Hand-over note, visit to the toy supplier

The customer supplies a large toy company that reopens the price every year. They need a dancing toy robot with lights for next season: a humanoid that drives about, turns on the spot, swings its arms, plays a tune and sends moving spots of coloured light round the room. They expect 200,000 a year. It is a cheap product, and every saving will be asked for again next year.

What they told me:

- It must fit a window box 240 mm wide, 230 mm high and 150 mm deep inside, and weigh no more than 500 g with cells.
- It runs at 4.5 V from ordinary AA cells. One set should last 2.5 hours of play.
- It is used indoors on hard floors and tables. They want at least 0.3 m/s, and a full turn on the spot within a second.
- The arms should swing through at least 30 degrees in time with the dance. The child should also be able to set the hands by hand, and they must stay where they are put.
- It must not tip over on a 10 degree slope, whichever way it faces.
- Children will hold a wheel while it runs, force the arms, and carry it by one arm. Allow 20 N sideways at a hand and 10 N sideways at a wheel. It has to work afterwards.
- Age three and up, to EN 71-1 and EN 62115. The cells may be reached only with a tool, and the fastener must stay with the cover.
- The look is white with one strong colour and black details. The strong colour changes with the season, without new tools and without painting large areas.

The processes and suppliers are for us to choose.

---

**What the dance asks of the drive**

I size for the 500 g limit. Reaching 0.4 m/s in 0.2 s takes 0.5 kg × 2 m/s² = 1 N, or 16 mN m at each of two 64 mm wheels. The harder cases come from the child: a held wheel, a forced arm, 20 N sideways at a hand and 10 N at a wheel. Drive and arms therefore need a place where they give way.

**Two motors, and the arms ride along**

One motor with a shifting gear is cheapest, but it gives one fixed turn in reverse. A dance with spins both ways needs each wheel driven by itself, so there are two brushed 130-size motors.

A third motor for the arms would add about 17 g, another bridge and more current. It isn't needed. An arm asks about 10 mN m (0.04 kg × 9.81 × 25 mm). Through a 12 mm lever, a 4 mm crank and a 20:50 gear pair, that is only 10 × 4/12 ÷ 2.5 = 1.3 mN m at the axle. Each wheel therefore swings the arm on its own side. The price is that the arms stop when the wheels stop.

**Gearing and the slip clutches**

Three spur stages of module 0.5 (8:32, 10:40, 10:40) give 64:1. With 0.5 mN m running torque and 73% efficiency, the wheel gets 0.5 × 64 × 0.73 = 23 mN m, against the 16 needed. I expect about 120 rpm under load.

Stalled, the motor could give 2.7 × 64 × 0.73 = 126 mN m with a full 4.5 V at its terminals. I estimate 75 with the cells down to 1.2 V each. The output gear therefore runs free on the axle, and a spring presses its face grooves onto a ridged dog. With 7.9 N on 45 degree flanks at 3.8 mm mean radius, that is 30 mN m before friction and about 60 with it. A held wheel ratchets instead of stalling the motor. At 60 mN m the output gear's teeth carry 60/10 = 6 N.

The lever on each shoulder shaft has a second clutch that slips at about 45 mN m. After a slip the arm may sit one groove, 60 degrees, away and has to be turned back by hand.

Meshing gears are acetal against PA6 throughout, because unlike plastics wear each other less.

**Crank, rod and shoulder**

A rod rises through the waist from crank to lever. The lever rocks 20 degrees one way and 19 the other about an arm position 30 degrees forward.

A fore-and-aft push on the hand slips the clutch, but a sideways one does not. 20 N acting 72 mm below the shoulder bends the 4 mm shaft with 1.44 N m, which is 230 MPa. The shaft is hardened boron steel. It lies in half bores between the trunk's shells, so no bearing has to be fitted.

Each forearm closes round a flanged neck. An O-ring of 1.5 mm cord is squeezed to 1.3 mm there and holds the setting. Lugs end the twist at 45 degrees each way.

**Moving light without slip rings**

Lamps inside the turning wheels would need sliding contacts. I keep a board with a red, a green and a blue LED fixed behind each wheel and let them shine between six open spokes. The wheel carries a clear polycarbonate dome with a honeycomb of lenses. A 9 mm outer radius over a 21.8 mm hollow gives a focal length of 1/(0.586 × (1/9 − 1/21.8)) = 26 mm, about the distance to the LEDs. The dome turns, so the spots travel.

**Staying upright**

The three cells lie across the underside, less than 5 mm above the floor, which keeps the centre of mass near 66 mm by estimate. With a castor at one end only, the robot would rock onto its other end at every start. There is a castor 39 mm before the axle and one 39 mm behind it.

If both touched, a slight hump could lift a drive wheel. The rear roller therefore clears the floor by 1.3 mm. With a roller swung inward, its contact is still 33.5 mm from the axle.

**Mouldings and colour**

At this volume every structural plastic piece is injection moulded. Walls are about 1.4 mm with draft, and the bodies split into halves that draw straight, with a stepped lip along free lengths of the seams. A few pieces need slides: base cover, wheel, shoulder ball, fist and castor fork.

Painting the colour on would cost labour on each toy. Chest plate, belt, shoulder caps and arms are therefore separate ABS pieces in coloured resin, on a white body. A new season means new granulate.

**Steel parts**

Axles and shafts are cold headed from wire, as turning 400,000 of each would waste time and steel. The axle steps down from a 6 mm collar through 4 and 3 to 2.5 mm, so every pressed hub slides on freely up to its own step. Contact plates are stamped from steel strip and nickel plated.

**Supply, wiring and bought parts**

Bought in are the motors, speaker, switch, O-rings, eye LEDs, connectors, cells, gear pins and screws. Plus runs through a slide switch at the back to the main board, which stands behind the cranks. Each motor has its own bridge and resettable fuse.

Twelve leads reach the board through a 4-pole and an 8-pole plug, and the eyes use a 2-pole one, so none fits a wrong socket. The board itself parts the two larger plugs and most leads from cranks and rods. The arms carry no wires.

**Assembly and service**

1. Castors, contacts, switch and speaker go into the chassis.
2. Each gear case is loaded and closed. The two cases close on both motors and are screwed down.
3. The board slides into grooves in the cases, and the cover goes on.
4. Both wheels are pressed on at once, so that the axles butt in the middle. The domes snap in.
5. Base, finished arms and head are laid into the trunk's back. Each arm slides home and puts its lever's stud into the rod. The trunk's front locks everything.
6. Belt, buckle and chest armour are cemented on, and the cells go in last.

The trunk's two lower screws stay reachable through the back of the belt, and the upper two lie open. The battery door's screw has a thin neck with a film washer on it, so it stays with the door.

**Check against the brief**

- Box, 240 × 230 × 150 mm: met. About 208 mm wide and 208 high, and 112 deep with the arms fully forward.
- Mass, 500 g: estimated at 390 g, to be weighed.
- 4.5 V: met, three AA cells.
- 2.5 hours: not met yet. About 1.4 Ah at a steady 0.7 A would give only 2 h, and 2.5 h allow a mean of 1.4 ÷ 2.5 = 0.56 A. Of the 0.7 A, sound and lights take about 0.2 and the motors 0.5. The dance program, which isn't in the model yet, must therefore rest the motors for 24 s in every minute, in pauses of a few seconds: 0.2 + 0.5 × 36/60 = 0.5 A, or 2.8 h, which leaves 0.06 A for the extra starts. The price is less dancing in each tune, and arms and spots stand still in the pauses, which the customer has yet to agree to. Before release a set of cells must have lasted the 2.5 hours in a test.
- Speed, 0.3 m/s: not met yet on run-down cells. π × 64 mm × 2 rev/s = 0.40 m/s on new cells, and about 0.3 at 1.2 V a cell. Below that, where alkaline cells still give much of their charge, it is missed, so a faster motor winding or a lower gear ratio must be worked out. Either draws more current, so the rests in the dance must then be worked out again. To be tested.
- Full turn within 1 s: not met yet on tired cells. π × 89 mm ÷ 0.40 m/s = 0.7 s, about 0.9 s on tired cells, and the start adds 0.1 s. The faster drive must cover this too. To be tested.
- Arm swing, 30 degrees: met, 39.
- Hands that stay set: to be tested, as it rests on the O-ring's friction.
- 10 degree slope: met by calculation, over 15 degrees at the worst castor and arm positions, on the estimated centre of mass: (26 mm to the nearest tipping edge − 4 for raised arms) ÷ 66 gives 18, less 2 for the lifted castor.
- Held wheel and forced arm: to be tested, as clutch torque depends on friction.
- 20 N at a hand, and carrying by one arm: the cemented arm joint should bear about 60 N sideways by estimate. To be tested.
- 10 N at a wheel: 10 N × 32 mm gives 209 MPa in the axle, which hardened boron steel bears (over 600), and about 27 MPa in a spoke, against about 40 for ABS. The spoke's sharp root isn't in that sum and needs a radius. The grip of the pressed hub is to be tested.
- Tool-only cells and captive screw: met, as the washer's 2 mm bore holds back the 2.6 mm thread. The rest of EN 71-1 and EN 62115: to be tested.
- Colour change: met.
- Tune and moving spots: to be tested, once the boards, still drawn bare but for their sockets, carry their LEDs and sound controller.
- Cost: not costed. The 26 screws besides the door's, and the cemented armour, are where I would look first.

The weak spot still open is the floor. Nothing is sprung, and a mat edge of 2 mm can strand the robot. The customer must say whether mats count; if so, the castors need springs.

design.py (build123d, millimetres) builds the pieces and their assembly, and ends with product, the parts list, where each made piece names the folder of its shop programs. Its other words: bodies: what moves as one, the first standing still; joins: how the copies of a body hold; joints: a tree, each at 0 in the pose drawn; stops: copies that meet at the end of a range; loops: pins that close a linkage; couples: gears, screws, belts and cables; rolls: how it runs on the floor; springs: their two ends; cables: drawn only; order: each copy with the way it comes from, and how far; show: about six seconds of the product at work; along: threaded on before the wire is fixed; yearly: how many are made in a year; spec: the ratings, loads, sizes and flows of such a product; drives: what moves each axis; tools: tool points with their payload. Part 1 of 3:

FILE: design.py
import functools
import math
from bisect import bisect
from itertools import accumulate

from build123d import *


FRONT = Plane.XZ  # x and height; its normal points forward
SIDE = Plane.YZ  # depth and height; its normal points to the robot's left
UP = Plane((0, 0, 0), (0, 0, 1), (0, -1, 0))  # rows of a sculpted body rise along it
UP_OUT = Plane((0, 0, 0), (0, 0, 1), (0, 1, 0))

# Mouldings
WALL = 1.4
RIB = 1.1
DRAFT = 0.6
SKIN_DRAFT = 1.5
PLAY = 0.1
GRIP, PIN_GRIP, ABS_GRIP = 0.08, 0.05, 0.04  # a bore is so much under its shaft; knurls stand 0.1 proud, on steps that every other bore clears, and are drawn smooth
GRIP_L = 2.9  # length of a seat without draft
LEAD_IN = 0.3
LAP_LAND, LAP_LIP, LAP_H = 0.72, (0.78, 1.36), 0.8  # the stepped seam of two shells: the skin that stays, the lip from and to under the skin, and its height
LINE_W, LINE_DEPTH, DOT_D = 1, 0.35, 2.4  # panel lines and dimples

# Posts for 2.6 mm tapping screws
SCREW_D, SCREW_L, SCREW_HEAD_D, SCREW_HEAD_H = 2.6, 8, 4.9, 2.16
PILOT_D, CLEAR_D, BOSS_D, WELL_D, TOWER_D = 2.15, 2.8, 5.4, 5.4, 8
SPIGOT, SEAT = 1, 2.5  # the boss enters the tower so far; the screw's head sits so far behind the joint
PEG_D, PEG_HOLE_D, PEG_BOSS_D = 2.6, 2.75, 5  # pegs are cemented in

# Wheels and domes
AXLE_Z, WHEEL_R, WHEEL_X, WHEEL_W = 32, 32, 41, 8.5
TYRE_SEAT_R, TYRE_W, TYRE_STRETCH, TYRE_SQUEEZE = 29.6, 5.7, 0.08, 0.2  # the tyre keeps its diameter: it lies in a channel, whose sides squeeze it by 8% and so drive it
BEAD_R, BEAD_W, WHEEL_HUB = 30.5, 1, (1.6, 10)  # the channel's inner side, and the hub from and to
DOME_R, DOME_SEAT, DOME_H = 23.5, 7.5, 21.5
LENS_R, LENS_D, LENS_STEP, LENS_RINGS, LENS_RELIEF = 9, 8.2, 13.4, 6, 0.5  # a honeycomb of lenses; with the hollow inside, each has a focal length of 26, the way to the LEDs
SLEEVE_END, HOOK_W, HOOK_T, BARB = 2.2, 5, 1.25, 0.6

# Base
DRUM_Z, DRUM_R, DRUM_HALF = 33, 36, 31
GUARD_R, GUARD_HALF = 37, 46
RIVET_X, RIVET_D, RIVET_H, RIVET_ANGLES = 38, 3.8, 0.55, range(15, 180, 30)  # on the mudguards
SEAM_Z, RIM_Z, FLOOR_Z = 27, 30, 3
LIP = [(DRUM_HALF, SEAM_Z + 0.2), (39.5, 30), (GUARD_HALF + 0.5, 40.5), (90, 40.5), (90, -30)]  # the cover ends above this line
KEEL_R, KEEL_END_R, CHASSIS_HALF, PLINTH_HALF = 34.8, 31, 39.5, 23.9
BASE_SCREWS = [(-25, -29.5), (25, -29.5), (-12, 29.5), (12, 29.5)]
WHEEL_WELL_X, WHEEL_WELL_PLAY = (38.7, 40.1), 0.6  # walls part the wheels from the inside, and close round the lamp boards
VENTS = [(-4.8, 37, 44.5), (0, 37, 42.6), (4.8, 37, 44.5)]  # x, from and to height
VENT_W = 1.5
NOSE_HALF, NOSE_Y, NOSE_TOP = 8.5, 44.5, 33.5
WAIST_WINDOW = [(13, -17.4), (13, -10.5), (11.2, -8), (11.2, 14)]  # for the rods and the main board
LEAD_CHANNEL, LEAD_CHANNEL_HALF, LEAD_CHANNEL_H = (-2.4, 4.4), 17, 0.9  # ribs beside the leads that pass under the motors
LUG_W, LUG_T, LUG_TOP, LUG_SHOULDER_D = 9, 3.5, 5.2, 7.4
GUSSET, GUSSET_OUT = [(-9, 66), (-9, 68.5), (-3, 72), (0, 72), (7, 68.8), (7, 66)], 3.3
HOLD_DOWN_X, HOLD_DOWN_Y, LID_RIB_Y = (29, 35.5), 6.5, 12  # ribs that seat the gearbox

# Castors
CASTOR_Y, TRAIL, ROLLER_R, ROLLER_W, REAR_LIFT = 39, 5.5, 4.8, 5.6, 1.3
POST_BOTTOM, POST_HALF, CHEEK_BOTTOM, FORK_HALF, FORK_CHEEK, FORK_CROWN = 17, 6.5, 14.9, 5, 1.9, 10.2
STEM_D, STEM_HEAD, STEM_FLOAT = 3.5, (5.5, 1.1), 0.25  # the stem's shoulder stops on the fork

# Bay for three AA cells (IEC LR6, 14.5 x 50.5 at most)
CELL_D, CELL_L, CELL_PITCH, CELL_Z = 14.3, 50.3, 14.6, 11.85
BAY_HALF, BAY_W, BAY_TOP, ROOF_Z = 28.6, 22.2, 19.3, 20.8
CONTACT_X, CONTACT_T, CONTACT_H, CONTACT_OUT, CONTACT_GAP = 28, 0.4, 14.2, 21.8, 0.9
CONTACT_TOP, DIMPLE_D, DIMPLE_H = BAY_TOP - 0.1, 2.4, 0.8  # a dimple meets the cell's pip, or centres the spring
CONTACT_BARB, CONTACT_BARB_AT, CONTACT_BARB_L = 0.6, -6, 2.2
TAG_Y, TAG_W, TAG_H, CONTACT_HOLE_D, CONTACT_R = 19, 3, 5.5, 1.5, 0.2
TAG_HOLE_AT, BRIDGE_HOLE_AT = (-TAG_Y, TAG_H - TAG_W / 2), (CELL_PITCH / 2, -3)  # the die's pilot enters them
CELL_SPRING = dict(wire=0.5, outer=5.4, active_coils=4, free_length=10, fitted_length=round(2 * CONTACT_X - DIMPLE_H - CELL_L, 2))
CELL_FOOT = CONTACT_X - DIMPLE_H - CELL_L
DOOR_ENDS, DOOR_SCREW_X, DOOR_CUP_D, DOOR_CUP_H = (-34.5, 37.8), 34, 7.4, 3.8
TONGUES, TONGUE_W, TONGUE_L = (-11, 11), 10, 2.3
DOOR_RIB_HALF, DOOR_RIB_H = 25, 3.2
DOOR_SCREW_L, DOOR_SCREW_NECK, NAIL_NOTCH = 12, (1.9, 7.1), 9  # the thread is shorter than the neck, so it leaves its boss before it meets the keeper
KEEPER_D, KEEPER_BORE, KEEPER_T = 6.5, 2, 0.5  # a washer rides on the screw's neck, and keeps it with the door

# Gear train, module 0.5: 8:32, 10:40 and 10:40 to the wheel, 20:50 on to the crank
MODULE, BACKLASH, SHIFT = 0.5, 0.1, 0.35  # the bearings let a mesh open by 0.15, where 1.1 to 1.5 teeth are still in contact
PINION_FORM, WHEEL_FORM = (0.95, 1.35), (1.1, 1.35)  # addendum and dedendum, in modules
MOTOR_TEETH, FIRST_TEETH, PINION_TEETH, WHEEL_TEETH, TAKE_OFF_TEETH, CRANK_TEETH = 8, 32, 10, 40, 20, 50
MOTOR_AT = (-MODULE * (MOTOR_TEETH + FIRST_TEETH) / 2, 0)  # from the left axle: y and height
LAY_AT = (MODULE * (PINION_TEETH + WHEEL_TEETH) / 2, 0)
CRANK_AT = (0, MODULE * (TAKE_OFF_TEETH + CRANK_TEETH) / 2)
FACE_W, HUB_W = 2.5, 3
SHAFT_D, PIN_D, GEAR_RUN, RUN = 2.5, 2, 0.1, 0.15
COLLAR_D, CLUTCH_SEAT_D, JOURNAL_D, CRANK_SHAFT_D = 6, 4, 3, 3.5  # the axle steps down from its collar to the wheel; each hub stops on a step
CASE_X, LID_X, CASE_WALL = 13.5, 36, 1.3
MOTOR_PINION_X, MOTOR_PINION_W = 15.3, 3.3
FIRST_HUB_D, FIRST_HUB_X, FIRST_X, FIRST_W, SECOND_X, SECOND_W = 5, 14.4, 15.8, 6, 18.8, 10.2
WHEEL_SPRING = dict(wire=0.6, outer=6, active_coils=3, free_length=7.7, fitted_length=5)  # 6.5 N seated and 7.9 N on the ridges, with 0.8 left to solid
SLIP_TORQUE = 0.06  # N m at the wheel; the motor stalls at 0.1 on new cells and 0.075 at 1.2 V a cell
COLLAR_X, DOG_X, OUTPUT_X = 21.9, 22.6, 25.3
WHEEL_RIDGES, ARM_RIDGES, RATCHET_H, RATCHET_TEETH = (2.8, 4.8), (3.5, 5.4), 0.58, 6  # from and to radius
GROOVE_PAST, GROOVE_DEEPER = 0.5, 0.08  # a groove is so much longer at its outer end, and deeper, than its ridge; inward it runs into the bore
TAKE_OFF_X = OUTPUT_X + FACE_W + WHEEL_SPRING["fitted_length"]
AXLE_ENDS, CRANK_SHAFT_ENDS, LAY_PIN_X, LAY_PIN_L = (0.2, 49.7), (10.3, 37.6), 15.3, 20  # the axles butt while both wheels are pressed on
CASE_FOOT = ROOF_Z - AXLE_Z
CASE_TOP = 32.3
CASE = [(-14, CASE_FOOT), (25, CASE_FOOT), (25, 9), (18, 23), (9, CASE_TOP), (-9, CASE_TOP), (-14.5, 24), (-19.5, 12), (-19.5, -3)]
LID_SCREWS, LID_SCREW_X, LID_CUP_D, LID_CUP_X = [(18.2, 15), (-16.2, 8.5)], 36.2, 7.6, 34.4  # the heads are sunk in cups, behind the wheel well
LID_BOSS_X = LID_SCREW_X - 1.3
CASE_POST = (16.6, 11.5)
CRADLE_Z, CRADLE_L, TAIL_RING_D, TAIL_DEPTH = (1.7, 6.2), 9, 8.6, 2.5  # each motor lies between cradles, with a socket for the boss at each end
HOOD_Y, HOOD_Z, GUIDE_X, GUIDE_TOP = (5.5, 14), (10.3, 11.4), 11.3, 26.5  # a hood keeps the motor's leads from the crank; the main board stands on it, in a groove
REST_Y, REST_Z, REST_PAD_X = 7.7, (29.4, 30.6), 10.4  # the rod leans in a fork while the cover goes on
FOOT_AT, FOOT_Z, FOOT_T = (9.8, 21.9), 28, 1.6

# Arm drive: crank, rod and lever
THROW, LEVER, ROD_L = 4, 12, 87.3
ROD_X, ROD_T, ROD_W, CRANK_X, EYE_R = 7.8, 2.2, 4, 10.2, 3
STUD_D, STUD_X, ROD_BOSS = 3, 5.7, 2  # the lever's stud enters the rod as the arm slides home, and the front's inner bearing keeps the rod on it
SHOULDER_HEAD, LEVER_SEAT_D, DOG_HEX, SHOULDER_SHAFT_D, BALL_HEX = (8.4, 2.4), 5.5, 4.4, 4, 3.4  # the shaft's steps; the hexagons clock dog and ball
BALL_KNURL_X, BALL_HEX_X, SHOULDER_SHAFT_END = 38, 43, 49
BEARINGS, ARM_SLIDE = [(3.2, 4.6, 7), (33.6, 36, 5)], 7.5  # for the shaft's head and its shank: from, to and half height; the arm is laid in so far out
THRUST_RIB, THRUST_WEB_Y = (16.4, 17.9, 5), 2.8  # in the front: it takes a pull on the arm from the dog, and a web ties it to the outer bearing
ARM_SPRING = dict(wire=0.6, outer=7.2, active_coils=3, free_length=8.4, fitted_length=5)  # 4.5 N seated and 5.2 N on the ridges: the clutch slips at 0.045 N m
LINK_PIN_HEAD, LINK_PIN_PLAY = (5, 1), 0.4  # the pin's shoulder stops on the crank

# Motor: 130 size
MOTOR_D, MOTOR_FLATS, MOTOR_BODY, MOTOR_CAP, MOTOR_TABS = 20.1, 15.1, 25, 5, 3
MOTOR_SHAFT_D, MOTOR_SHAFT_L, MOTOR_BOSS_D, MOTOR_BOSS_H, MOTOR_TAB_AT = 2, 9, 6.1, 1.6, 6.6

# Speaker 28 x 5, slide switch and boards
SPEAKER_D, SPEAKER_H, SPEAKER_RIM, SPEAKER_RIM_H, SPEAKER_TRAY, SPEAKER_FLOOR, SPEAKER_CUP, SPEAKER_VENT = 28, 5, 2, 0.6, 2.6, 22, 13.5, 2.2
SPEAKER_Y, SPEAKER_Z, SPEAKER_POST_X, SPEAKER_POST_Y = -29, 37, (12.4, 15.4), (-33.2, -26.7)
SWITCH_L, SWITCH_W, SWITCH_H, SWITCH_TRAVEL, SWITCH_PITCH, SWITCH_LEVER = 12.7, 6.9, 8, 4, 4.7, (4, 3, 6)
SWITCH_AT, SWITCH_PAD = (-23, 24.5, ROOF_Z + SWITCH_W / 2), (8.3, 34.2)  # the pad's half width and face
VOLTS = 4.5
BOARD_T, BOARD_Y, BOARD_Z, BOARD_RIB_Z = 1.2, 11.2, AXLE_Z + HOOD_Z[1], 105  # the main board stands behind the cranks, and reaches up through the waist
BOARD_OUTLINE, BOARD_CORNER = [(13.3, 0), (13.3, 22.1), (10.4, 22.1), (10.4, 74), (7, 78)], 1
SOCKET_PITCH, SOCKET_HOLE, PLUG_H = 2, 0.75, 8  # JST PH
SOCKETS = {"Base": (4, 5.9), "Drive": (8, 11.6), "Eye": (2, 71)}  # poles, and height on the board; no plug fits another's socket
EYE_SOCKET_AT = (-1.35, 2.8)  # it lies on its side: its foot from its pins, and its contacts over the board
WIRE_CLIP_Y, WIRE_CLIP_W = (5.8, 8.4), 2  # a slotted web between the inner bearings holds the eyes' leads behind the shoulder shafts
LAMP_X, LAMP_R, LAMP_HOLE_D = 39.9, 16, 8
LAMP_SCREWS, LAMP_BOSS_END = [(-11, 5.7), (11, 5.7)], 32.6
LAMP_PADS, LAMP_PAD_HOLE = [(-1.5, 13), (1.5, 13)], 0.9
LAMP_LEAD_ANGLE, LAMP_LEAD_GUIDE = 31, (11, 16.5)  # the leads lie between ribs of the lid, on their way to the back

# Trunk
TRUNK = [(60, 23, 18, 20, 2.8), (80, 23, 18, 20, 2.8), (90, 24, 18.5, 21.5, 2.9), (100, 28.5, 21, 25, 3.3), (112, 34.3, 23.5, 30, 3.8), (125, 35, 24, 32.5, 3.8),
         (138, 34.5, 24, 29.5, 3.6), (148, 32.5, 22.5, 23.5, 3.2), (158, 27, 17, 16, 3)]
TRUNK_TOP = 154
TRUNK_LAPS = [(19, 36, 83, 128), (-36, -19, 83, 128), (13.5, 19, 150, 156), (-19, -13.5, 150, 156)]  # where the seam is stepped: x and height from and to
SHOULDER_Z, BARREL_R, BARREL_X = 136, 22.5, 36.4
WAIST_SCREW = (16, 76.5)
TRUNK_SCREWS = [(s * x, z) for s in (-1, 1) for x, z in (WAIST_SCREW, (24, 146.5))]
PLATE = [(0, 83.4), (9, 89), (17.4, 95.5), (30, 106.6), (32.4, 114), (31.8, 124.5), (28.2, 137), (21.6, 148.8), (7.2, 127.8), (5.1, 100.8)]
PLATE_T, PLATE_PEGS = 1.4, {(-15, 134): 27.4, (15, 134): 27.4, (0, 97.3): 21}  # each peg's place and tip
BARS, BAR_W = [((23.6, 140), (13.7, 125)), ((26.7, 127.3), (14.6, 113.2)), ((29, 117.2), (13.3, 100.8))], 3.5
CHEVRON = [(0, 88.3), (10, 95), (9, 96.8), (0, 92.2)]
BUTTON_Z, BUTTON_R, RING_R, RING_Y = 118.5, 9.8, 12, 33.6

# Belt
BELT = [(50, 29, 29, 33.4, 4.6), (59, 29.3, 26, 29, 4.4), (67, 29.5, 23.5, 26, 3.8), (75, 29, 22, 24.2, 3.3), (81, 27, 21, 22.8, 3), (90, 26, 20.6, 22.8, 2.9)]
BELT_OUTLINE = [(0, 58.8), (3.6, 58.8), (4.8, 54), (8, 53.5), (11, 56.8), (23, 59.3), (27, 63), (34, 66), (34, 85.5), (24, 85.5), (22, 83.6), (0, 82.9)]
BELT_BACK_OUTLINE = [(0, 63), (27, 63), (34, 66), (34, 85.5), (24, 85.5), (22, 83.6), (0, 82.9)]
BELT_BAND = [(7.4, 52), (17.7, 70.3), (36, 71.5), (36, 79), (21.5, 79), (21, 88)]
BELT_LINES = [((9.5, 76.8), (35, 76.8)), ((25, 72.6), (25, 78.2))]
BELT_PEGS, BELT_PEG_TIP = [(-7, 79), (7, 79)], {1: 16.8, -1: 15}
BUCKLE = [(0, 64.2), (4.6, 67.5), (8.3, 76), (7.4, 80.6), (0, 81.6)]
BUCKLE_Z = 74

# Head
HELMET = [(154, 17, 16, 29, 2.2), (162, 21, 20, 29, 2.3), (170, 22.3, 22, 27.8, 2.6), (177, 22.4, 23, 25.6, 2.9), (206.5, 21.8, 22.5, 24.4, 2.6)]
HELMET_DOME, CHIN_Z = 25, 156.5
CRESTS = [([(5.8, 198.7), (6.2, 215)], 1.9), ([(9, 198), (14.5, 195.5), (20, 197), (20, 215)], 0.8)]  # outline, height
BROW, BROW_H = [(0, 199.3), (3.7, 199.8), (3, 205.5)], 2.5  # a tab on the crest
MUZZLE = [(12.5, 158), (11.5, 166), (2.6, 175.6)]
MUZZLE_GROOVES = [((1, 173.5), (4, 170.6)), ((1.8, 168.8), (8.6, 164.6)), ((1.8, 164.6), (8.6, 160.4))]
VISOR = [(0, 191.3), (13, 190.8), (17, 187.8), (18.9, 181.5), (18.4, 173), (10.6, 169.2), (3, 177)]
VISOR_FLANGE, VISOR_PEGS = [(12, 166.5), (14, 175), (13, 196)], {(-8, 193.4): 15.8, (8, 193.4): 15.8, (0, 172): 23}  # each peg's place and tip
VISOR_SIDES, VISOR_DEPTH = [(16.7, 160), (17.3, 181.3), (15.7, 187), (15, 200)], 2.85
EYE_X, EYE_Z, EYE_SEAT_Y, LED_D, LED_LEAD = 7.3, 182.8, 17, 5, 1.25
EAR_Z, EAR_R, EAR_X, EAR_TIP_X, EAR_BOSS_R = 176, 11, 23.3, 29.8, 13.4
NECK, NECK_BOTTOM, NECK_GROOVE = (13.5, 11.5), 150.6, 1.5
HELMET_SCREWS, HELMET_JOINT, HELMET_LAPS = [(0, 163.5), (0, 199)], 6, [(-25, 25, 191, 210), (-25, -14, 155, 159.5), (14, 25, 155, 159.5)]

# Shoulders, from the middle of the ball; rows are height, x from and to, depth both ways, fullness
BALL_X, BALL_R, BALL_RIM, HUB_D, HUB_FLATS = 50, 12.5, -11.4, 9, 7.8
SHOULDER = [(-26, -19, -0.5, -16.5, 16.5, 2.3), (-9, -20.5, 4, -21.3, 21.3, 2.4), (0, -21, 7.5, -23.3, 23.3, 2.5), (32.5, -21, 10, -24, 24, 2.5)]
SHOULDER_DOMES, SHOULDER_IN = (10, 22), BARREL_X + 0.4 - BALL_X
WINDOW = [(14, 12.6), (6.5, 12.3), (2.2, -1), (-1.2, -13.4), (4, -15), (14, -15)]
SHOULDER_SCREW, SHOULDER_PEG = (-3.5, 19), (-7.5, -18)
SHOULDER_LAPS = [(-16, -10, 14, 26), (1, 12, 14.5, 27), (-16, -11, -20, -7)]
CAP = [(-13.1, 36), (-12.7, 26), (-11, 19.3), (-5.6, 16), (0, 18.8), (4.8, 25.6), (6.8, 36)]
CAP_LINES, CAP_LINE_X = (3.5, 8.5, 13.5), (-8, 0.8)  # before and behind its top
CAP_T, CAP_FIN = 1.7, (-4, 1.6, 10)  # the fin's place, thickness and length
LEFT_SWING, RIGHT_SWING = 40, 24  # the arms point so far forward

# Arms; rows run along the forearm's axis
ARM_X, ARM_ANGLE = 12.5, 63.5
ARM = Plane((ARM_X, 0, 0), (math.cos(math.radians(ARM_ANGLE)), -math.sin(math.radians(ARM_ANGLE)), 0), (0, 0, 1))
ELBOW = 15
UPPER_ARM = [(-11, -11, 10, -11, 11, 2.2), (7, -11, 11, -11.4, 11.4, 2.2), (11, -11.2, 11.2, -11.4, 11.4, 2.1), (ELBOW + 1, -11.3, 11.3, -11.3, 11.3, 2)]
UPPER_ARM_DOME = 13
TONGUE = [(7, -9.6), (19, -9.4), (21.4, -7.4), (20.6, 1.5), (17.6, 5.8), (7, 6)]
TONGUE_T, TONGUE_PEGS, TONGUE_PEG_D, TONGUE_BOSS_D, BALL_GLUE = 4.2, [(15.6, 1.8), (17.2, -5.8)], 3.6, 5.8, 0.06
JOURNAL_R, JOURNAL_L, COLLAR_R, COLLAR_T, STOP_R, STOP_HALF, TWIST = 7.1, 3.2, 8.8, 1.5, 10.2, 10, 45
ORING_BORE, ORING_CORD, ELBOW_BORE = 12, 1.5, 7
CANNON_ARM = [(ELBOW - 0.5, -11.8, 11.8, -11.8, 11.8, 2), (21, -13.2, 13.2, -13, 13, 2.1), (31, -15.8, 15.2, -14, 14, 2.4), (42, -17.8, 17, -14.3, 14.3, 2.7),
              (52, -17.8, 15.5, -14.3, 14.3, 2.7), (59, -15.8, 12.6, -13.2, 13.2, 2.3), (62.5, -13.8, 10.6, -12.2, 12.2, 2), (69.5, -13.6, 10.4, -12, 12, 2)]
CANNON_WRIST, CANNON_Y = 68.4, -1.6
CANNON_KNOBS = [(37.5, 14.8, 4.6), (43, 15.4, 4.4), (42, -15.2, 4.2)]  # along, across, radius
CANNON_PLATE = [(25.5, -1.4), (43.8, 2.6), (58.6, 0), (59.6, -7.6), (45.5, -12), (33.4, -7.4)]
CANNON_PANEL = [(44, -10), (44, -1.7), (57, -2.8), (57, -7)]
CANNON_LINES = [((34, -5), (34, -1.6)), ((37, -6.4), (37, -1.4)), ((40, -7.6), (40, -1.2))]
CANNON_RINGS, CANNON_DIMPLES, CANNON_SEAMS = (22.4, 63), [(19, -0.5)], [[(29, 2.4), (43, 8.4), (56, 6.2), (61, 3.6)]]
CANNON_SCREWS, CANNON_LAPS = [(30, 0), (52, 0)], [(25, 32, -25, 25), (49, 61, -25, 25)]
CANNON_R, BARRELS, BARREL_D, BARREL_CIRCLE, BARREL_L = 9.9, 5, 5.8, 5.8, 7.5
FIST_ARM = [(ELBOW - 0.5, -12, 12, -12, 12, 2), (20, -15.8, 14.3, -14.3, 14.3, 2.1), (25, -16.5, 14.8, -13.6, 13.6, 2.3), (32, -19.5, 16.5, -13.4, 13.4, 2.5),
            (41, -18.6, 16, -13.2, 13.2, 2.6), (47, -16.4, 13.4, -12.2, 12.2, 2.5), (53, -13.4, 10.4, -10.6, 10.6, 2.3)]
FIST_WRIST, FIST_Y = 52, -1.5
FIST_KNOBS = [(37, -17.4, 4.2), (34.5, 14.4, 4.2), (39, 14, 4.2)]
FIST_PLATE = [(25.6, -8.8), (25.6, 8.2), (45, 1.8), (45, -1.8)]
FIST_LINES = [((30, -4), (30, 3.6)), ((33, -3.2), (33, 2.9)), ((36, -2.4), (36, 2.1))]
FIST_RINGS, FIST_DIMPLES, FIST_SEAMS = (23.2,), [(18.8, 0.5), (19.6, 10.4), (19.6, -11.6)], [[(28, 11.6), (42, 11.2), (48, 7.6)], [(28, -13.4), (42, -14), (48, -10.6)]]
FIST_SCREWS, FIST_LAPS = [(28, -1), (40, -1)], [(26.2, 29.8, -25, 25), (44, 49, -25, 25)]
KNUCKLE_X, CREASE_R, THUMB_AT, THUMB_R = 17.5, 8.3, (15, -7.7, 0), 3.2
WRIST_RING_X, HAND_PLATE, HAND_PLATE_H = 3.6, [(7.5, -5.4), (15.6, -6.6), (15.6, 6.6), (7.5, 5.4)], 0.5
FIST = [(-0.3, -10.4, 10.4, -11.6, 11.6, 2.3), (4, -9.8, 9.8, -10.4, 10.4, 2.3), (9, -9.2, 9.2, -9.4, 9.4, 2.4), (16, -9.8, 9.8, -10, 10.6, 2.8), (27.5, -9.6, 9.6, -9.2, 9.6, 3)]
FIST_PLACE = Location((FIST_WRIST, FIST_Y, 0), (-90, 0, 0))
FINGER_W, FIST_NECK, WRIST_WALL = 4.5, 8.4, 2


# ---------------------------------------------------------------- sculpted bodies

def section(x, y0, y1, z0, z1, n, mid, slope, side):
    """The outline across X at x: y0 to y1 wide at height mid, z0 to z1 high. n: 2 an ellipse, 3 full. Both halves lean in from mid by slope, the draft."""
    y, half, edges = (y0 + y1) / 2, (y1 - y0) / 2, []
    for high in (z1 - mid, z0 - mid):
        lean = min(slope * abs(high), 0.6 * half)
        turns = [k * math.pi / 400 for k in range(401)]
        rise = [abs(math.sin(t)) ** (2 / n) if 0 < k < 400 else 0 for k, t in enumerate(turns)]
        fine = [Vector(x, y + (half - lean * r) * math.copysign(abs(math.cos(t)) ** (2 / n), math.cos(t)), mid + high * r) for t, r in zip(turns, rise)]
        run = [0, *accumulate((b - a).length for a, b in zip(fine, fine[1:]))]
        spots = [(bisect(run, s := run[-1] * k / 12) - 1, s) for k in range(1, 12)]
        points = [fine[0], *(fine[i] + (fine[i + 1] - fine[i]) * ((s - run[i]) / (run[i + 1] - run[i])) for i, s in spots), fine[-1]]
        ways = [Vector(0, -lean, way * high).normalized() * (run[-1] / 12) for way in (1, -1)]
        edges.append(Edge.make_spline(points, ways, parameters=list(range(13)), scale=False))
    return Wire([edges[side < 0], Edge.make_line((x, y0, mid), (x, y1, mid))] if side else edges)


def domed(row, depth):
    """Rows that close an end over that depth."""
    x, y0, y1, z0, z1, n = row
    y = (y0 + y1) / 2
    return [(x + depth * (1 - math.sqrt(1 - f * f)), y + (y0 - y) * f, y + (y1 - y) * f, z0 * f, z1 * f, n) for f in (0.1, 0.2, 0.3, 0.4, 0.5, 0.6, 0.7, 0.8, 0.87, 0.93, 0.97, 1)]


def even(rows, count=20):
    """Rows at even steps, on curves that pass through the given ones and never overshoot them."""
    steps = [math.hypot(b[0] - a[0], max(abs(v - u) for u, v in zip(a[1:5], b[1:5]))) for a, b in zip(rows, rows[1:])]
    rates = [[(v - u) / h for u, v in zip(a, b)] for a, b, h in zip(rows, rows[1:], steps)]
    slopes = [rates[0], *([2 * p * q / (p + q) if p * q > 0 else 0 for p, q in zip(a, b)] for a, b in zip(rates, rates[1:])), rates[-1]]
    out = []
    for i in range(count):
        s, k = i * sum(steps) / (count - 1), 0
        while k < len(steps) - 1 and s > steps[k]:
            s, k = s - steps[k], k + 1
        t, h = s / steps[k], steps[k]
        out.append([(1 + 2 * t) * (1 - t) ** 2 * a + t * (1 - t) ** 2 * h * p + t * t * (3 - 2 * t) * b + t * t * (t - 1) * h * q for a, b, p, q in zip(rows[k], rows[k + 1], slopes[k], slopes[k + 1])])
    return out


@functools.cache
def sculpt(rows, side, wall, ends):
    near = lambda table, k: (table[max(k - 1, 0)], table[min(k + 1, len(table) - 1)])
    rows = [(r[0], *(r[i] + wall * math.hypot(1, (b[i] - a[i]) / (b[0] - a[0])) * (1 if i % 2 else -1) for i in range(1, 5)), r[5]) for k, r in enumerate(rows) for a, b in [near(rows, k)]]
    for way, depth in zip((1, -1), ends):
        first, *rest = rows[::way]
        first = (first[0] + way * (wall if depth else -abs(wall) / 2), *first[1:])
        rows = ((domed(first, way * (depth - wall)) if depth else [first]) + rest)[::way]
    rows = even(rows)
    steep = [min(math.hypot(1, max(abs(b[1] - a[1]), abs(b[2] - a[2])) / (b[0] - a[0])), 4) for k in range(len(rows)) for a, b in [near(rows, k)]]
    return Solid.make_loft([section(*r, -side * max(wall, 0) * 0.4, math.tan(math.radians(SKIN_DRAFT)) * s, side) for r, s in zip(rows, steep)])


def body(rows, side=0, wall=0.0, ends=(0, 0), at=Plane.XY):
    """A smooth solid along X through rows (x, y0, y1, z0, z1, n). side: 1 or -1 gives the half above or below z = 0.
    wall: the room that far inside, which runs past open ends and the parting; negative, a skin that far outside. ends: depth of the dome that closes each end."""
    return at.location * sculpt(tuple(rows), side, wall, ends)


def upright(rows, side=0, wall=0.0, ends=(0, 0)):
    """A standing body that is alike left and right; side 1 is its front half."""
    return body([(z, -half, half, -back, front, n) for z, half, back, front, n in rows], side, wall, ends, UP)


# ---------------------------------------------------------------- plain features

def both(points):
    """A closed outline from its right half."""
    return [*points, *((-x, z) for x, z in points[::-1] if x)]


def rect(x0, x1, y0, y1):
    return [(x0, y0), (x1, y0), (x1, y1), (x0, y1)]


def strip(a, b, width, way=1):
    """The corners of a bar from a to b; way -1 gives its mirror image."""
    k = width / 2 / math.dist(a, b)
    dx, dy = (b[1] - a[1]) * k, (a[0] - b[0]) * k
    return [(way * (p[0] + s * dx), p[1] + s * dy) for p, s in ((a, 1), (b, 1), (b, -1), (a, -1))]


def polar(r, angle):
    return r * math.cos(math.radians(angle)), r * math.sin(math.radians(angle))


def prism(points, plane, start, end, radius=0.0, grow=0.0, taper=0.0):
    """An outline with rounded corners, drawn along the plane's normal from start to end; it narrows by taper, or widens if that is negative."""
    if taper < 0:
        start, end, grow, taper = end, start, grow - abs(end - start) * math.tan(math.radians(taper)), -taper
    area = sum(a[0] * b[1] - b[0] * a[1] for a, b in zip(points, [*points[1:], points[0]]))
    with BuildSketch() as outline:
        Polygon(*(points if area > 0 else points[::-1]), align=None)
        if grow:
            offset(amount=grow, kind=Kind.INTERSECTION)
        if radius:
            fillet(outline.vertices(), radius)
    face, way = plane.offset(start).location * outline.face(), plane.z_dir * (end - start)
    face = face if face.normal_at().dot(way) > 0 else -face
    return Solid.extrude_taper(face, way, taper) if taper else Solid.extrude(face, way)


def post(plane, at, start, end, d, taper=0.0):
    """A round pin, boss or hole along the plane's normal: d across at start, narrowing by taper toward end."""
    foot = Plane(plane.from_local_coords((*at, start)), plane.x_dir, plane.z_dir * math.copysign(1, end - start))
    if not taper:
        return Solid.make_cylinder(d / 2, abs(end - start), foot)
    return Solid.make_cone(d / 2, d / 2 - abs(end - start) * math.tan(math.radians(taper)), abs(end - start), foot)


def tube(plane, at, tip, root, d, bore):
    """A hollow boss, with draft from its tip to its root."""
    return post(plane, at, tip, root, d, -DRAFT) - post(plane, at, tip, root, bore, DRAFT)


def seat(plane, at, start, end, d, taper=DRAFT):
    """A peg or hole that is straight where it grips, at start, and has draft from there on."""
    step = start + math.copysign(GRIP_L, end - start)
    return post(plane, at, start, step, d) + post(plane, at, step, end, d, taper)


def bearing(plane, at, start, end, d):
    """A long bore from two core pins that meet in its middle."""
    return [post(plane, at, (start + end) / 2, mouth, d, -DRAFT) for mouth in (start, end)]


def lead_in(plane, at, mouth, way, d, size=LEAD_IN):
    """The chamfer at the mouth of a bore that runs in toward way, 1 or -1."""
    return post(plane, at, mouth - way * 0.05, mouth + way * (size + 0.05), d + 2 * size + 0.1, 45)


def hexagon(flats):
    """A corner lies on +X."""
    return [polar(flats / math.sqrt(3), a) for a in range(0, 360, 60)]


def turned(profile, plane=Plane.XY, at=(0, 0), start=0, arc=360):
    """A body of revolution about the plane's normal, from (radius, height) corners; a third number rounds that corner."""
    with BuildPart() as part:
        with BuildSketch(Plane.XZ) as outline:
            Polygon(*(p[:2] for p in profile), align=None)
            for r, z, radius in (p for p in profile if len(p) > 2):
                fillet(outline.vertices().sort_by_distance((r, z, 0))[0], radius)
        revolve(axis=Axis.Z, revolution_arc=arc)
    return plane.location * Location((*at, 0), start) * part.part.solid()


def beyond(plane, side, axis, at, way):
    """All that lies past a face across the plane's X or Y (axis 0 or 1), toward way; the face leans for the draft of the half on that side."""
    ends = [(at - way * z * math.tan(math.radians(SKIN_DRAFT)), z * side) for z in (-3, 60)]
    return plane.location * prism([*ends, (at + way * 60, 60 * side), (at + way * 60, -3 * side)], Plane.YZ if axis else Plane.XZ, -250, 250)


def common(solid, *tools):
    """What a body shares with any of the tools."""
    return (solid & Compound(list(tools))).solids()


def screw_posts(plane, side, places, joint, far):
    """The bosses of a front half (side 1), or the towers of a back half, which meet at joint."""
    if side > 0:
        return [tube(plane, at, joint - SPIGOT, far, BOSS_D, PILOT_D) for at in places]
    return [post(plane, at, joint, joint - far, TOWER_D, -DRAFT) for at in places]


def screw_wells(plane, places, joint):
    """Through a tower: the socket for the boss, the screw's hole and the well for its head."""
    return [turned([(0, joint + 0.1), (BOSS_D / 2 + PLAY, joint + 0.1), (BOSS_D / 2 + PLAY, joint - SPIGOT), (CLEAR_D / 2, joint - SPIGOT), (CLEAR_D / 2, joint - SEAT),
                    (WELL_D / 2, joint - SEAT), (WELL_D / 2 + 0.45, joint - 42), (0, joint - 42)], plane, at) for at in places]


def seam(form, plane, zones, depths, height, grow=0.0):
    """The band between two depths under the skin, within the zones, from the parting so far into the back half."""
    def deeper(depth, height, grow):
        outline = Compound(form(-1, depth).intersect(plane.location * Face.make_rect(900, 900)).faces())
        within = [plane.location * Face(Wire.make_polygon(rect(x0 - grow, x1 + grow, y0 - grow, y1 + grow))) for x0, x1, y0, y1 in zones]
        return [Solid.extrude(face, plane.z_dir * -height) for zone in within for face in outline.intersect(zone).faces()]
    return (Part() + deeper(depths[0], height, grow) - deeper(depths[1], height + 1, grow + 1)).solids()


def rebate(form, plane, zones, more=0.0):
    """In a back half, for the lip of the front half."""
    return seam(form, plane, zones, (LAP_LAND - more, WALL + 0.5), LAP_H + PLAY + more, 2 * PLAY + more)


def engraving(marks, floor):
    """What the marks take out of a skin, down to the body that is their floor."""
    return (Part() + marks - floor).solids()


def half_shell(form, plane, side, screws=(), joint=0, ribs=(), laps=()):
    """One half of a hollow body, with its screw posts, ribs and stepped seam. form(side, wall) gives the outside, or the room."""
    with BuildPart() as room:
        add(form(side, WALL))
        for feature in [*screw_posts(plane, side, screws, joint, 42), *ribs]:
            add(feature, mode=Mode.SUBTRACT)
    with BuildPart() as shell:
        add(form(side))
        add(room.part, mode=Mode.SUBTRACT)
        if laps and side > 0:
            add(seam(form, plane, laps, LAP_LIP, LAP_H))
        elif laps:
            add(rebate(form, plane, laps), mode=Mode.SUBTRACT)
        if screws and (joint < SPIGOT if side > 0 else joint > 0):
            add(screw_posts(plane, side, screws, joint, 1 + joint))
        if screws and side < 0:
            add(screw_wells(plane, screws, joint), mode=Mode.SUBTRACT)
    return shell.part


# ---------------------------------------------------------------- head

def helmet(side, wall=0.0):
    return upright(HELMET, side, wall, (0, HELMET_DOME))


def neck(side, inset, bottom, top):
    """Half of the eight-sided neck, which can't turn in the trunk."""
    x, y = NECK[0] - inset, NECK[1] - inset
    past = 0.6 * (inset > 0)
    return prism([(px, -side * py) for px, py in both([(x, -past), (x - 0.2, y - 4), (x - 4, y)])], Plane.XY, bottom, top)


def helmet_form(side, wall=0.0):
    with BuildPart() as form:
        add(helmet(side, wall))
        add(beyond(FRONT, side, 1, CHIN_Z + wall, -1), mode=Mode.SUBTRACT)
        add(neck(side, 1.8 * wall, NECK_BOTTOM - wall, CHIN_Z + 3))
        if wall < WALL:
            for way in (-1, 1):  # rings round the ears
                ring = [(0, way * 17), (EAR_BOSS_R - wall, way * 17), (EAR_BOSS_R - wall, way * (EAR_X - 0.8 - wall)), (EAR_R + 0.9, way * (EAR_X - wall)), (0, way * (EAR_X + 0.3 - wall))]
                add(turned(ring, SIDE, (0, EAR_Z), side * 90, 180))
        if not wall:
            for outline, high in CRESTS:
                add(common(helmet(side, -high), prism(both(outline), FRONT, -side, 40 * side, taper=1)))
            if side > 0:
                grooves = [prism(strip(a, b, 1.1, way), FRONT, 9, 41) for a, b in MUZZLE_GROOVES for way in (-1, 1)]
                add(common(helmet(side, -0.8), prism(both(MUZZLE), FRONT, 10, 40, 0.8).cut(*grooves)))
                add(common(helmet(side, -BROW_H), prism(both(BROW), FRONT, 5, 30, taper=1)))
    return form.part


def helmet_half(side):
    ear_seats = [prism(rect(way * 19.3, way * 26, EAR_Z - 13, EAR_Z + 13), FRONT, 0, 20 * side, taper=-DRAFT) for way in (-1, 1)]
    with BuildPart() as half:
        add(half_shell(helmet_form, FRONT, side, HELMET_SCREWS, HELMET_JOINT, ear_seats, HELMET_LAPS))
        for way in (-1, 1):
            groove = [(0, 18), (EAR_R - 1.2, 18), (EAR_R - 1.2, EAR_X - 3.04), (EAR_R + 1.1, EAR_X - 2.86), (EAR_R + 1.1, EAR_X - 1.54), (EAR_R + PLAY, EAR_X - 1.46), (EAR_R + PLAY, 30), (0, 30)]
            add(turned([(r, way * x) for r, x in groove], SIDE, (0, EAR_Z), side * -90 + 90), mode=Mode.SUBTRACT)
        bottom, top = TRUNK_TOP - WALL - 0.4, TRUNK_TOP + 0.05  # the groove that the trunk's top enters
        add(prism(rect(-20, 20, bottom, top), FRONT, 0, 13 * side, taper=-DRAFT) - neck(side, NECK_GROOVE, NECK_BOTTOM, CHIN_Z), mode=Mode.SUBTRACT)
        add(prism(rect(-20, 20, 140, NECK_BOTTOM), FRONT, 0, 13 * side, taper=-DRAFT), mode=Mode.SUBTRACT)
    return half.part


def visor_outline(grow, start=11):
    return prism(both(VISOR), FRONT, start, 32, 1.5, grow, DRAFT)


def make_helmet_front():
    with BuildPart() as front:
        add(helmet_half(1))
        add(visor_outline(0), mode=Mode.SUBTRACT)
        add(common(helmet(1, WALL / 2), *(post(FRONT, at, tip, 35, PEG_D) for at, tip in VISOR_PEGS.items())))
    return front.part


def make_helmet_back():
    return helmet_half(-1)


def visor_sides(grow=0.0):
    """What the visor's inside stays within, so that its ends keep their thickness."""
    return prism(both(VISOR_SIDES), FRONT, 11, 32, 0, grow, DRAFT)


def make_visor():
    with BuildPart() as room:
        add(helmet(1, VISOR_DEPTH) & visor_sides())
        add([post(FRONT, (way * EYE_X, EYE_Z), EYE_SEAT_Y, 30, 7.4, -DRAFT) for way in (-1, 1)], mode=Mode.SUBTRACT)
    with BuildPart() as visor:
        add(common(helmet(1, 0.2), visor_outline(-2 * PLAY, 12)))
        add(common(helmet(1, WALL + 0.15), prism(both(VISOR_FLANGE), FRONT, 12, 40, 2, taper=DRAFT)))  # behind the face
        add(room.part, mode=Mode.SUBTRACT)
        add([seat(FRONT, (way * EYE_X, EYE_Z), EYE_SEAT_Y, 40, LED_D + PLAY, -1) for way in (-1, 1)], mode=Mode.SUBTRACT)  # for 5 mm LEDs
        add([post(FRONT, at, 10, 40, PEG_HOLE_D) for at in VISOR_PEGS], mode=Mode.SUBTRACT)
    return visor.part


def make_ear():
    """A rim, a cone and a hub."""
    high = EAR_TIP_X - EAR_X
    with BuildPart() as ear:
        add(turned([(0, high - 0.5), (2.6, high - 0.5), (3, high), (4, high, 0.6), (4.3, 4.9), (5.2, 4.8), (9.2, 2.6, 1), (9.6, 1.4), (EAR_R - 0.2, 1.3, 0.6), (EAR_R, 0), (EAR_R, -1.6), (EAR_R + 1, -1.6), (EAR_R + 1, -2.8), (0, -2.8)]))
        add(turned([(0, high - 2), (2.8, high - 2), (3, 3.6), (4.6, 3.4), (8.1, 1.4), (8.5, 0), (EAR_R - WALL, -0.3), (EAR_R - WALL + 0.1, -2.8), (0, -2.8)]), mode=Mode.SUBTRACT)
    return ear.part


# ---------------------------------------------------------------- trunk and armour

def drum(r, half=60):
    return post(SIDE.rotated((-90, 0, 0)).shift_origin((0, 0, DRUM_Z)), (0, 0), -half, half, 2 * r)


def chest_bars(start, grow):
    bars = [prism(strip(a, b, BAR_W, way), FRONT, start, 45, 1.1, grow) for a, b in BARS for way in (-1, 1)]
    return [*bars, prism(both(CHEVRON), FRONT, start, 45, 0.5, grow)]


def trunk_form(side, wall=0.0):
    with BuildPart() as form:
        add(upright(TRUNK, side, wall))
        add(beyond(FRONT, side, 1, TRUNK_TOP - wall, 1), mode=Mode.SUBTRACT)
        for way in (-1, 1):  # the barrels that the shoulders turn against
            r, x = BARREL_R - wall, BARREL_X - wall
            barrel = [(0, way * 17), (r - 7, way * 17), (r, way * (26 + wall / 2), 5), (r, way * (x - 1.3), 2.2 - wall), (0, way * x)]
            add(turned(barrel, SIDE, (0, SHOULDER_Z), side * 90 - 20 * bool(wall), 180 + 40 * bool(wall)))
        if side > 0:  # the ring round the button
            add(post(FRONT, (0, BUTTON_Z), RING_Y - wall * 1.8, 20, 2 * (RING_R - wall) - 0.2, -1))
            if not wall:
                add(common(upright(TRUNK, 1, -PLATE_T + 0.1), *chest_bars(14, -0.12)))
    return form.part


def shaft_ribs(side, start, end, half):
    return [prism(rect(way * start, way * end, SHOULDER_Z - half, SHOULDER_Z + half), FRONT, 0, 36 * side, taper=-DRAFT) for way in (-1, 1)]


def shoulder_web(side, x0, x1, tip):
    return prism(rect(x0, x1, SHOULDER_Z - RIB / 2, SHOULDER_Z + RIB / 2), FRONT, tip * side, 36 * side, taper=-DRAFT)


def trunk_half(side, ribs):
    bearings = [rib for sizes in BEARINGS for rib in shaft_ribs(side, *sizes)]
    belt_bosses = [post(FRONT, at, BELT_PEG_TIP[side] * side, 25 * side, PEG_BOSS_D, -DRAFT) for at in BELT_PEGS]
    with BuildPart() as half:
        add(half_shell(trunk_form, FRONT, side, TRUNK_SCREWS, 0, [*bearings, *belt_bosses, *ribs], TRUNK_LAPS))
        add(drum(DRUM_R + 0.05), mode=Mode.SUBTRACT)
        add(neck(side, NECK_GROOVE - PLAY, NECK_BOTTOM, CHIN_Z), mode=Mode.SUBTRACT)
        for reach, d in ((CRANK_X, SHOULDER_HEAD[0] + 2 * PLAY), (THRUST_RIB[1] + 1, SHOULDER_SHAFT_D + 0.6), (BALL_X, SHOULDER_SHAFT_D + RUN)):
            add(post(SIDE, (0, SHOULDER_Z), -reach, reach, d), mode=Mode.SUBTRACT)
        add([post(FRONT, at, 14 * side, 30 * side, PEG_HOLE_D) for at in BELT_PEGS], mode=Mode.SUBTRACT)
    return half.part


def make_trunk_front():
    peg_bosses = [post(FRONT, at, tip, 36, PEG_BOSS_D, -DRAFT) for at, tip in PLATE_PEGS.items()]
    waist = TRUNK_SCREWS[::2]
    shoulders = [post(FRONT, at, LUG_T, 30, LUG_SHOULDER_D, -DRAFT) - post(FRONT, at, 0, 30, BOSS_D - 1) for at in waist]  # they clamp the base's lugs
    thrust = [*shaft_ribs(1, *THRUST_RIB), *(shoulder_web(1, way * (THRUST_RIB[1] - 0.5), way * BARREL_X, THRUST_WEB_Y) for way in (-1, 1))]
    with BuildPart() as front:
        add(trunk_half(1, [*peg_bosses, *shoulders, *thrust, post(FRONT, (0, BUTTON_Z), RING_Y - 5, RING_Y, PEG_BOSS_D, -DRAFT)]))
        add([post(FRONT, at, -SPIGOT, 2 * PLAY - SPIGOT, TOWER_D) for at in waist], mode=Mode.SUBTRACT)
        add(post(FRONT, (0, BUTTON_Z), RING_Y - 1.2, RING_Y + 1, 2 * (BUTTON_R + PLAY)), mode=Mode.SUBTRACT)
        add([post(FRONT, at, 16, 36, PEG_HOLE_D) for at in [*PLATE_PEGS, (0, BUTTON_Z)]], mode=Mode.SUBTRACT)
    return front.part


def make_trunk_back():
    (tip, root), half = WIRE_CLIP_Y, BEARINGS[0][0] + 0.5
    board_rib = prism(rect(-8, 8, BOARD_RIB_Z - RIB / 2, BOARD_RIB_Z + RIB / 2), FRONT, -BOARD_Y - PLAY, -30, taper=-DRAFT)
    slot = prism(rect(-WIRE_CLIP_W / 2, WIRE_CLIP_W / 2, SHOULDER_Z - 2, SHOULDER_Z + 2), FRONT, 0, -root)
    return trunk_half(-1, [board_rib, shoulder_web(-1, -half, half, tip) - slot])


def make_chest_plate():
    with BuildPart() as room:
        add(upright(TRUNK, 1, -0.05))
        add([post(FRONT, at, tip, 36, PEG_D) for at, tip in PLATE_PEGS.items()], mode=Mode.SUBTRACT)
    with BuildPart() as plate:
        add(common(upright(TRUNK, 1, -PLATE_T), prism(both(PLATE), FRONT, 10, 45, 0.7)))
        add(room.part, mode=Mode.SUBTRACT)
        add(chest_bars(9, 0), mode=Mode.SUBTRACT)
        add(post(FRONT, (0, BUTTON_Z), 9, 45, 2 * RING_R + 0.3), mode=Mode.SUBTRACT)
    return plate.part


def make_chest_button():
    with BuildPart() as button:
        with BuildSketch(Plane.XZ):
            with BuildLine():
                Polyline((0, 3.8), (0, -4.5), (PEG_D / 2 - 0.3, -4.5), (PEG_D / 2, -4.2), (PEG_D / 2, 2.2), (4.5, 1.7), (BUTTON_R - 2.2, 0.7), (BUTTON_R - 2, 0), (BUTTON_R, 0), (BUTTON_R, 1.3))
                TangentArc((0, 3.8), (BUTTON_R, 1.3), tangent=(1, 0))
            make_face()
        revolve(axis=Axis.Z)
    return button.part


def belt_half(side, outline, ribs=()):
    with BuildPart() as room:
        add(upright(BELT, side, WALL))
        add([*(seat(FRONT, at, BELT_PEG_TIP[side] * side, 30 * side, PEG_D, -DRAFT) for at in BELT_PEGS), *ribs], mode=Mode.SUBTRACT)
    with BuildPart() as belt:
        add(upright(BELT, side))
        add(common(upright(BELT, side, -0.8), prism(both(BELT_BAND), FRONT, -side, 45 * side, taper=DRAFT)))
        add(engraving([prism(strip(a, b, LINE_W, way), FRONT, -side, 40 * side) for a, b in BELT_LINES for way in (-1, 1)], upright(BELT, side, LINE_DEPTH - 0.8)), mode=Mode.SUBTRACT)
        add(room.part, mode=Mode.SUBTRACT)
        add(prism(both(outline), FRONT, -2 * side, 36 * side, 0.8, 0.2, DRAFT), mode=Mode.INTERSECT)
        add(drum(DRUM_R + PLAY), mode=Mode.SUBTRACT)
    return belt.part


def make_belt_front():
    with BuildPart() as belt:
        add(belt_half(1, BELT_OUTLINE, [post(FRONT, (0, BUCKLE_Z), 21, 30, PEG_BOSS_D)]))
        add(post(FRONT, (0, BUCKLE_Z), 20, 30, PEG_HOLE_D), mode=Mode.SUBTRACT)
    return belt.part


def make_belt_back():
    with BuildPart() as belt:
        add(belt_half(-1, BELT_BACK_OUTLINE))
        add([post(FRONT, at, -10, -30, WELL_D + 0.4, -DRAFT) for at in TRUNK_SCREWS[::2]], mode=Mode.SUBTRACT)  # for the screwdriver
    return belt.part


def make_buckle():
    with BuildPart() as room:
        add(upright(BELT, 1, -0.85))
        add(post(FRONT, (0, BUCKLE_Z), 21.2, 30, PEG_D), mode=Mode.SUBTRACT)
    with BuildPart() as buckle:
        add(common(upright(BELT, 1, -2.6), prism(both(BUCKLE), FRONT, 21.2, 31, 3.2, 0.4, 8)))
        add(room.part, mode=Mode.SUBTRACT)
    return buckle.part


# ---------------------------------------------------------------- shoulders and arms

def shoulder(side, wall=0.0):
    return body(SHOULDER, -side, wall, SHOULDER_DOMES, UP_OUT)


def shoulder_form(side, wall=0.0):
    return shoulder(side, wall) - beyond(FRONT, side, 0, SHOULDER_IN + wall, -1)


def ball_hub(grow=0.0):
    """The ball's hub, whose two flats turn the shoulder shell with it."""
    tip = SHOULDER_IN - grow * 10
    return post(SIDE, (0, 0), tip, 0, HUB_D + 2 * grow, -DRAFT) & prism(rect(-9, 9, -HUB_FLATS / 2, HUB_FLATS / 2), SIDE, tip, 0, 0, grow, -DRAFT)


def shoulder_half(side, swing):
    """A half of the left shoulder, for an arm that points forward by swing."""
    collar = prism(rect(-5, -5 + RIB, -13.6, SHOULDER_SCREW[1] - 2), FRONT, 0, 30 * side, taper=-DRAFT)
    socket = post(FRONT, SHOULDER_PEG, 0, 25 * side, PEG_BOSS_D if side < 0 else 4, -DRAFT)
    with BuildPart() as half:
        add(half_shell(shoulder_form, FRONT, side, [SHOULDER_SCREW], 0, [collar, socket], SHOULDER_LAPS))
        if side > 0:
            add(post(FRONT, SHOULDER_PEG, 0, -GRIP_L, PEG_D))
        else:
            add(seat(FRONT, SHOULDER_PEG, 0, -13, PEG_HOLE_D), mode=Mode.SUBTRACT)
        add(prism(WINDOW, FRONT, -side, 30 * side, 1.5, taper=-1), mode=Mode.SUBTRACT)
        add(post(SIDE, (0, 0), -8, 0, 2 * (BALL_R + 0.15)), mode=Mode.SUBTRACT)
        add(Rot(90 - swing, 0, 0) * ball_hub(PLAY), mode=Mode.SUBTRACT)
        x, thick, long = CAP_FIN
        add(prism(rect(x - thick / 2, x + thick / 2, -long / 2, long / 2), Plane.XY, 25, 40, grow=PLAY), mode=Mode.SUBTRACT)
    return half.part


def make_left_shoulder_front():
    return shoulder_half(1, LEFT_SWING)


def make_left_shoulder_back():
    return shoulder_half(-1, LEFT_SWING)


def make_right_shoulder_front():
    return mirror(shoulder_half(1, RIGHT_SWING), Plane.YZ)


def make_right_shoulder_back():
    return mirror(shoulder_half(-1, RIGHT_SWING), Plane.YZ)

def cap_lines(more=0.0):
    lines = [prism(rect(*CAP_LINE_X, way * y - LINE_W / 2, way * y + LINE_W / 2), Plane.XY, 25, 40, grow=more) for y in CAP_LINES for way in (-1, 1)]
    return engraving(lines, shoulder(0, LINE_DEPTH + more - CAP_T))


def make_shoulder_cap():
    x, thick, long = CAP_FIN
    with BuildPart() as room:
        add(shoulder(0, -0.05))
        add(prism(rect(x - thick / 2, x + thick / 2, -long / 2, long / 2), Plane.XY, 28, 40), mode=Mode.SUBTRACT)
    with BuildPart() as cap:
        with BuildSketch(FRONT):
            with BuildLine():
                Spline(*CAP)
                Line(CAP[-1], CAP[0])
            make_face()
        extrude(amount=30, both=True)
        add(shoulder(0, -CAP_T), mode=Mode.INTERSECT)
        add(cap_lines(), mode=Mode.SUBTRACT)
        add(room.part, mode=Mode.SUBTRACT)
    return cap.part


def ball(r, rim):
    with BuildPart() as cup:
        with BuildSketch(Plane.XY):
            with BuildLine():
                Polyline((r, 0), (rim, 0), (rim, r + 0.12), (0, r))
                RadiusArc((0, r), (r, 0), r)
            make_face()
        revolve(axis=Axis.X)
    return cup.part


def make_shoulder_ball():
    """X is the shoulder's axis; the tongue lies in the arm's plane. The shaft's hexagon finds its socket before the knurl bites."""
    knurl, step, end = (x - BALL_X for x in (BALL_KNURL_X, BALL_HEX_X, SHOULDER_SHAFT_END))
    with BuildPart() as room:
        add(ball(BALL_R - WALL, BALL_RIM - 1))
        add(post(SIDE, (0, 0), 0, BALL_R, HUB_D + 0.5, -DRAFT), mode=Mode.SUBTRACT)
    with BuildPart() as tongue:
        add(prism(TONGUE, Plane.XY, -TONGUE_T, TONGUE_T, 1))
        add(prism(rect(-20, 20, -TONGUE_T / 2, TONGUE_T / 2), SIDE, TONGUE[0][0], 25, taper=DRAFT), mode=Mode.INTERSECT)
    with BuildPart() as piece:
        add(ball(BALL_R, BALL_RIM))
        add(tongue.part)
        add(room.part, mode=Mode.SUBTRACT)
        add(ball_hub())
        add(prism(hexagon(BALL_HEX + 0.02), SIDE, end, step, taper=-0.5), mode=Mode.SUBTRACT)
        add(seat(SIDE, (0, 0), step, knurl, SHOULDER_SHAFT_D - ABS_GRIP, -DRAFT), mode=Mode.SUBTRACT)
        add([post(SIDE, (0, 0), knurl, SHOULDER_IN, SHOULDER_SHAFT_D + 2 * PLAY), lead_in(SIDE, (0, 0), SHOULDER_IN, 1, SHOULDER_SHAFT_D + 2 * PLAY)], mode=Mode.SUBTRACT)
        add(post(SIDE, (0, 0), end, BALL_R - WALL, BALL_HEX - 0.4, DRAFT), mode=Mode.SUBTRACT)
        add([post(Plane.XY, at, -3, 3, TONGUE_PEG_D + 1.5 * PLAY) for at in TONGUE_PEGS], mode=Mode.SUBTRACT)
    return piece.part


def upper_arm_form(side, wall=0.0):
    return body(UPPER_ARM, side, wall, (UPPER_ARM_DOME, 0), ARM) - beyond(ARM, side, 0, ELBOW - wall, 1)


def about_arm(profile, start=0, arc=360, y=0):
    """A body of revolution about the forearm's axis; angles count from +Y toward +Z."""
    return turned(profile, SIDE, (y, 0), start, arc)


def upper_arm_half(side):
    posts = [post(Plane.XY, at, side * (TONGUE_T / 2 + 0.02), side * 15, TONGUE_PEG_D + 0.4 if side > 0 else TONGUE_BOSS_D, -DRAFT) for at in TONGUE_PEGS]
    groove, end = ELBOW + 0.8, ELBOW + JOURNAL_L
    journal = [(0, ELBOW - 1), (JOURNAL_R, ELBOW - 1), (JOURNAL_R, groove - 0.08), (ORING_BORE / 2, groove), (ORING_BORE / 2, groove + 1.8), (JOURNAL_R, groove + 1.88),
               (JOURNAL_R, end - 0.12), (COLLAR_R, end), (COLLAR_R, end + COLLAR_T), (0, end + COLLAR_T + 0.6)]
    lug = [(JOURNAL_R, end), (STOP_R, end), (STOP_R, end + COLLAR_T), (JOURNAL_R, end + COLLAR_T)]
    first = 0 if side > 0 else 180
    with BuildPart() as half:
        add(half_shell(upper_arm_form, Plane.XY, side, ribs=posts))
        add(ball(BALL_R + BALL_GLUE, -20), mode=Mode.SUBTRACT)  # the rim is cemented to the ball
        add(ARM.location * about_arm(journal, first, 180))
        add([ARM.location * about_arm(lug, first + a, STOP_HALF) for a in (0, 180 - STOP_HALF)])
        add(ARM.location * post(SIDE, (0, 0), ELBOW - 2, end + 3, ELBOW_BORE), mode=Mode.SUBTRACT)
        for at in TONGUE_PEGS:
            if side > 0:
                add(seat(Plane.XY, at, -TONGUE_T / 2 - GRIP_L, TONGUE_T / 2 + 0.5, TONGUE_PEG_D, -DRAFT))
            else:
                add(seat(Plane.XY, at, -TONGUE_T / 2 - 0.02, -7, TONGUE_PEG_D + PLAY), mode=Mode.SUBTRACT)
    return half.part


def make_upper_arm_peg_half():
    return upper_arm_half(1)


def make_upper_arm_socket_half():
    return upper_arm_half(-1)


def arm_marks(side, rings, dimples, seams):
    lines = [*(rect(x - LINE_W / 2, x + LINE_W / 2, -25, 25) for x in rings), *(strip(a, b, LINE_W) for line in seams for a, b in zip(line, line[1:]))]
    dots = [*((at, DOT_D) for at in dimples), *((at, LINE_W + 0.2) for line in seams for at in line)]
    return [*(prism(line, Plane.XY, -side, 20 * side) for line in lines), *(post(Plane.XY, at, side, 20 * side, d) for at, d in dots)]


def forearm_form(rows, wrist, end_wall, knobs, plate, slots, marks, side, wall):
    with BuildPart() as form:
        add(body(rows, side, wall))
        if not wall:
            add(engraving(arm_marks(side, *marks), body(rows, side, LINE_DEPTH)), mode=Mode.SUBTRACT)
        thick = wall / WALL
        add(beyond(Plane.XY, side, 0, ELBOW + 0.2 + thick * (JOURNAL_L - 0.7), -1), mode=Mode.SUBTRACT)
        add(beyond(Plane.XY, side, 0, wrist - thick * end_wall, 1), mode=Mode.SUBTRACT)
        for x, y, r in knobs:
            r, high, low = r - wall, side * (6.5 - wall), -side * wall * 0.4
            add(turned([(0, low), (r, low), (r - 0.3, high, r - 1.2), (0, high)], at=(x, y), start=-math.copysign(90, y)))
        if side > 0 and not wall:
            add(common(body(rows, 1, -1.4), prism(plate, Plane.XY, 5, 20, 0.8, 0.6).cut(*(prism(slot, Plane.XY, 4, 21) for slot in slots))))
    return form.part


def cannon_arm_form(side, wall=0.0):
    slots = [CANNON_PANEL, *(strip(a, b, LINE_W) for a, b in CANNON_LINES)]
    return forearm_form(CANNON_ARM, CANNON_WRIST, 5.2, CANNON_KNOBS, CANNON_PLATE, slots, (CANNON_RINGS, CANNON_DIMPLES, CANNON_SEAMS), side, wall)


def fist_arm_form(side, wall=0.0):
    slots = [strip(a, b, LINE_W) for a, b in FIST_LINES]
    return forearm_form(FIST_ARM, FIST_WRIST, WRIST_WALL, FIST_KNOBS, FIST_PLATE, slots, (FIST_RINGS, FIST_DIMPLES, FIST_SEAMS), side, wall)
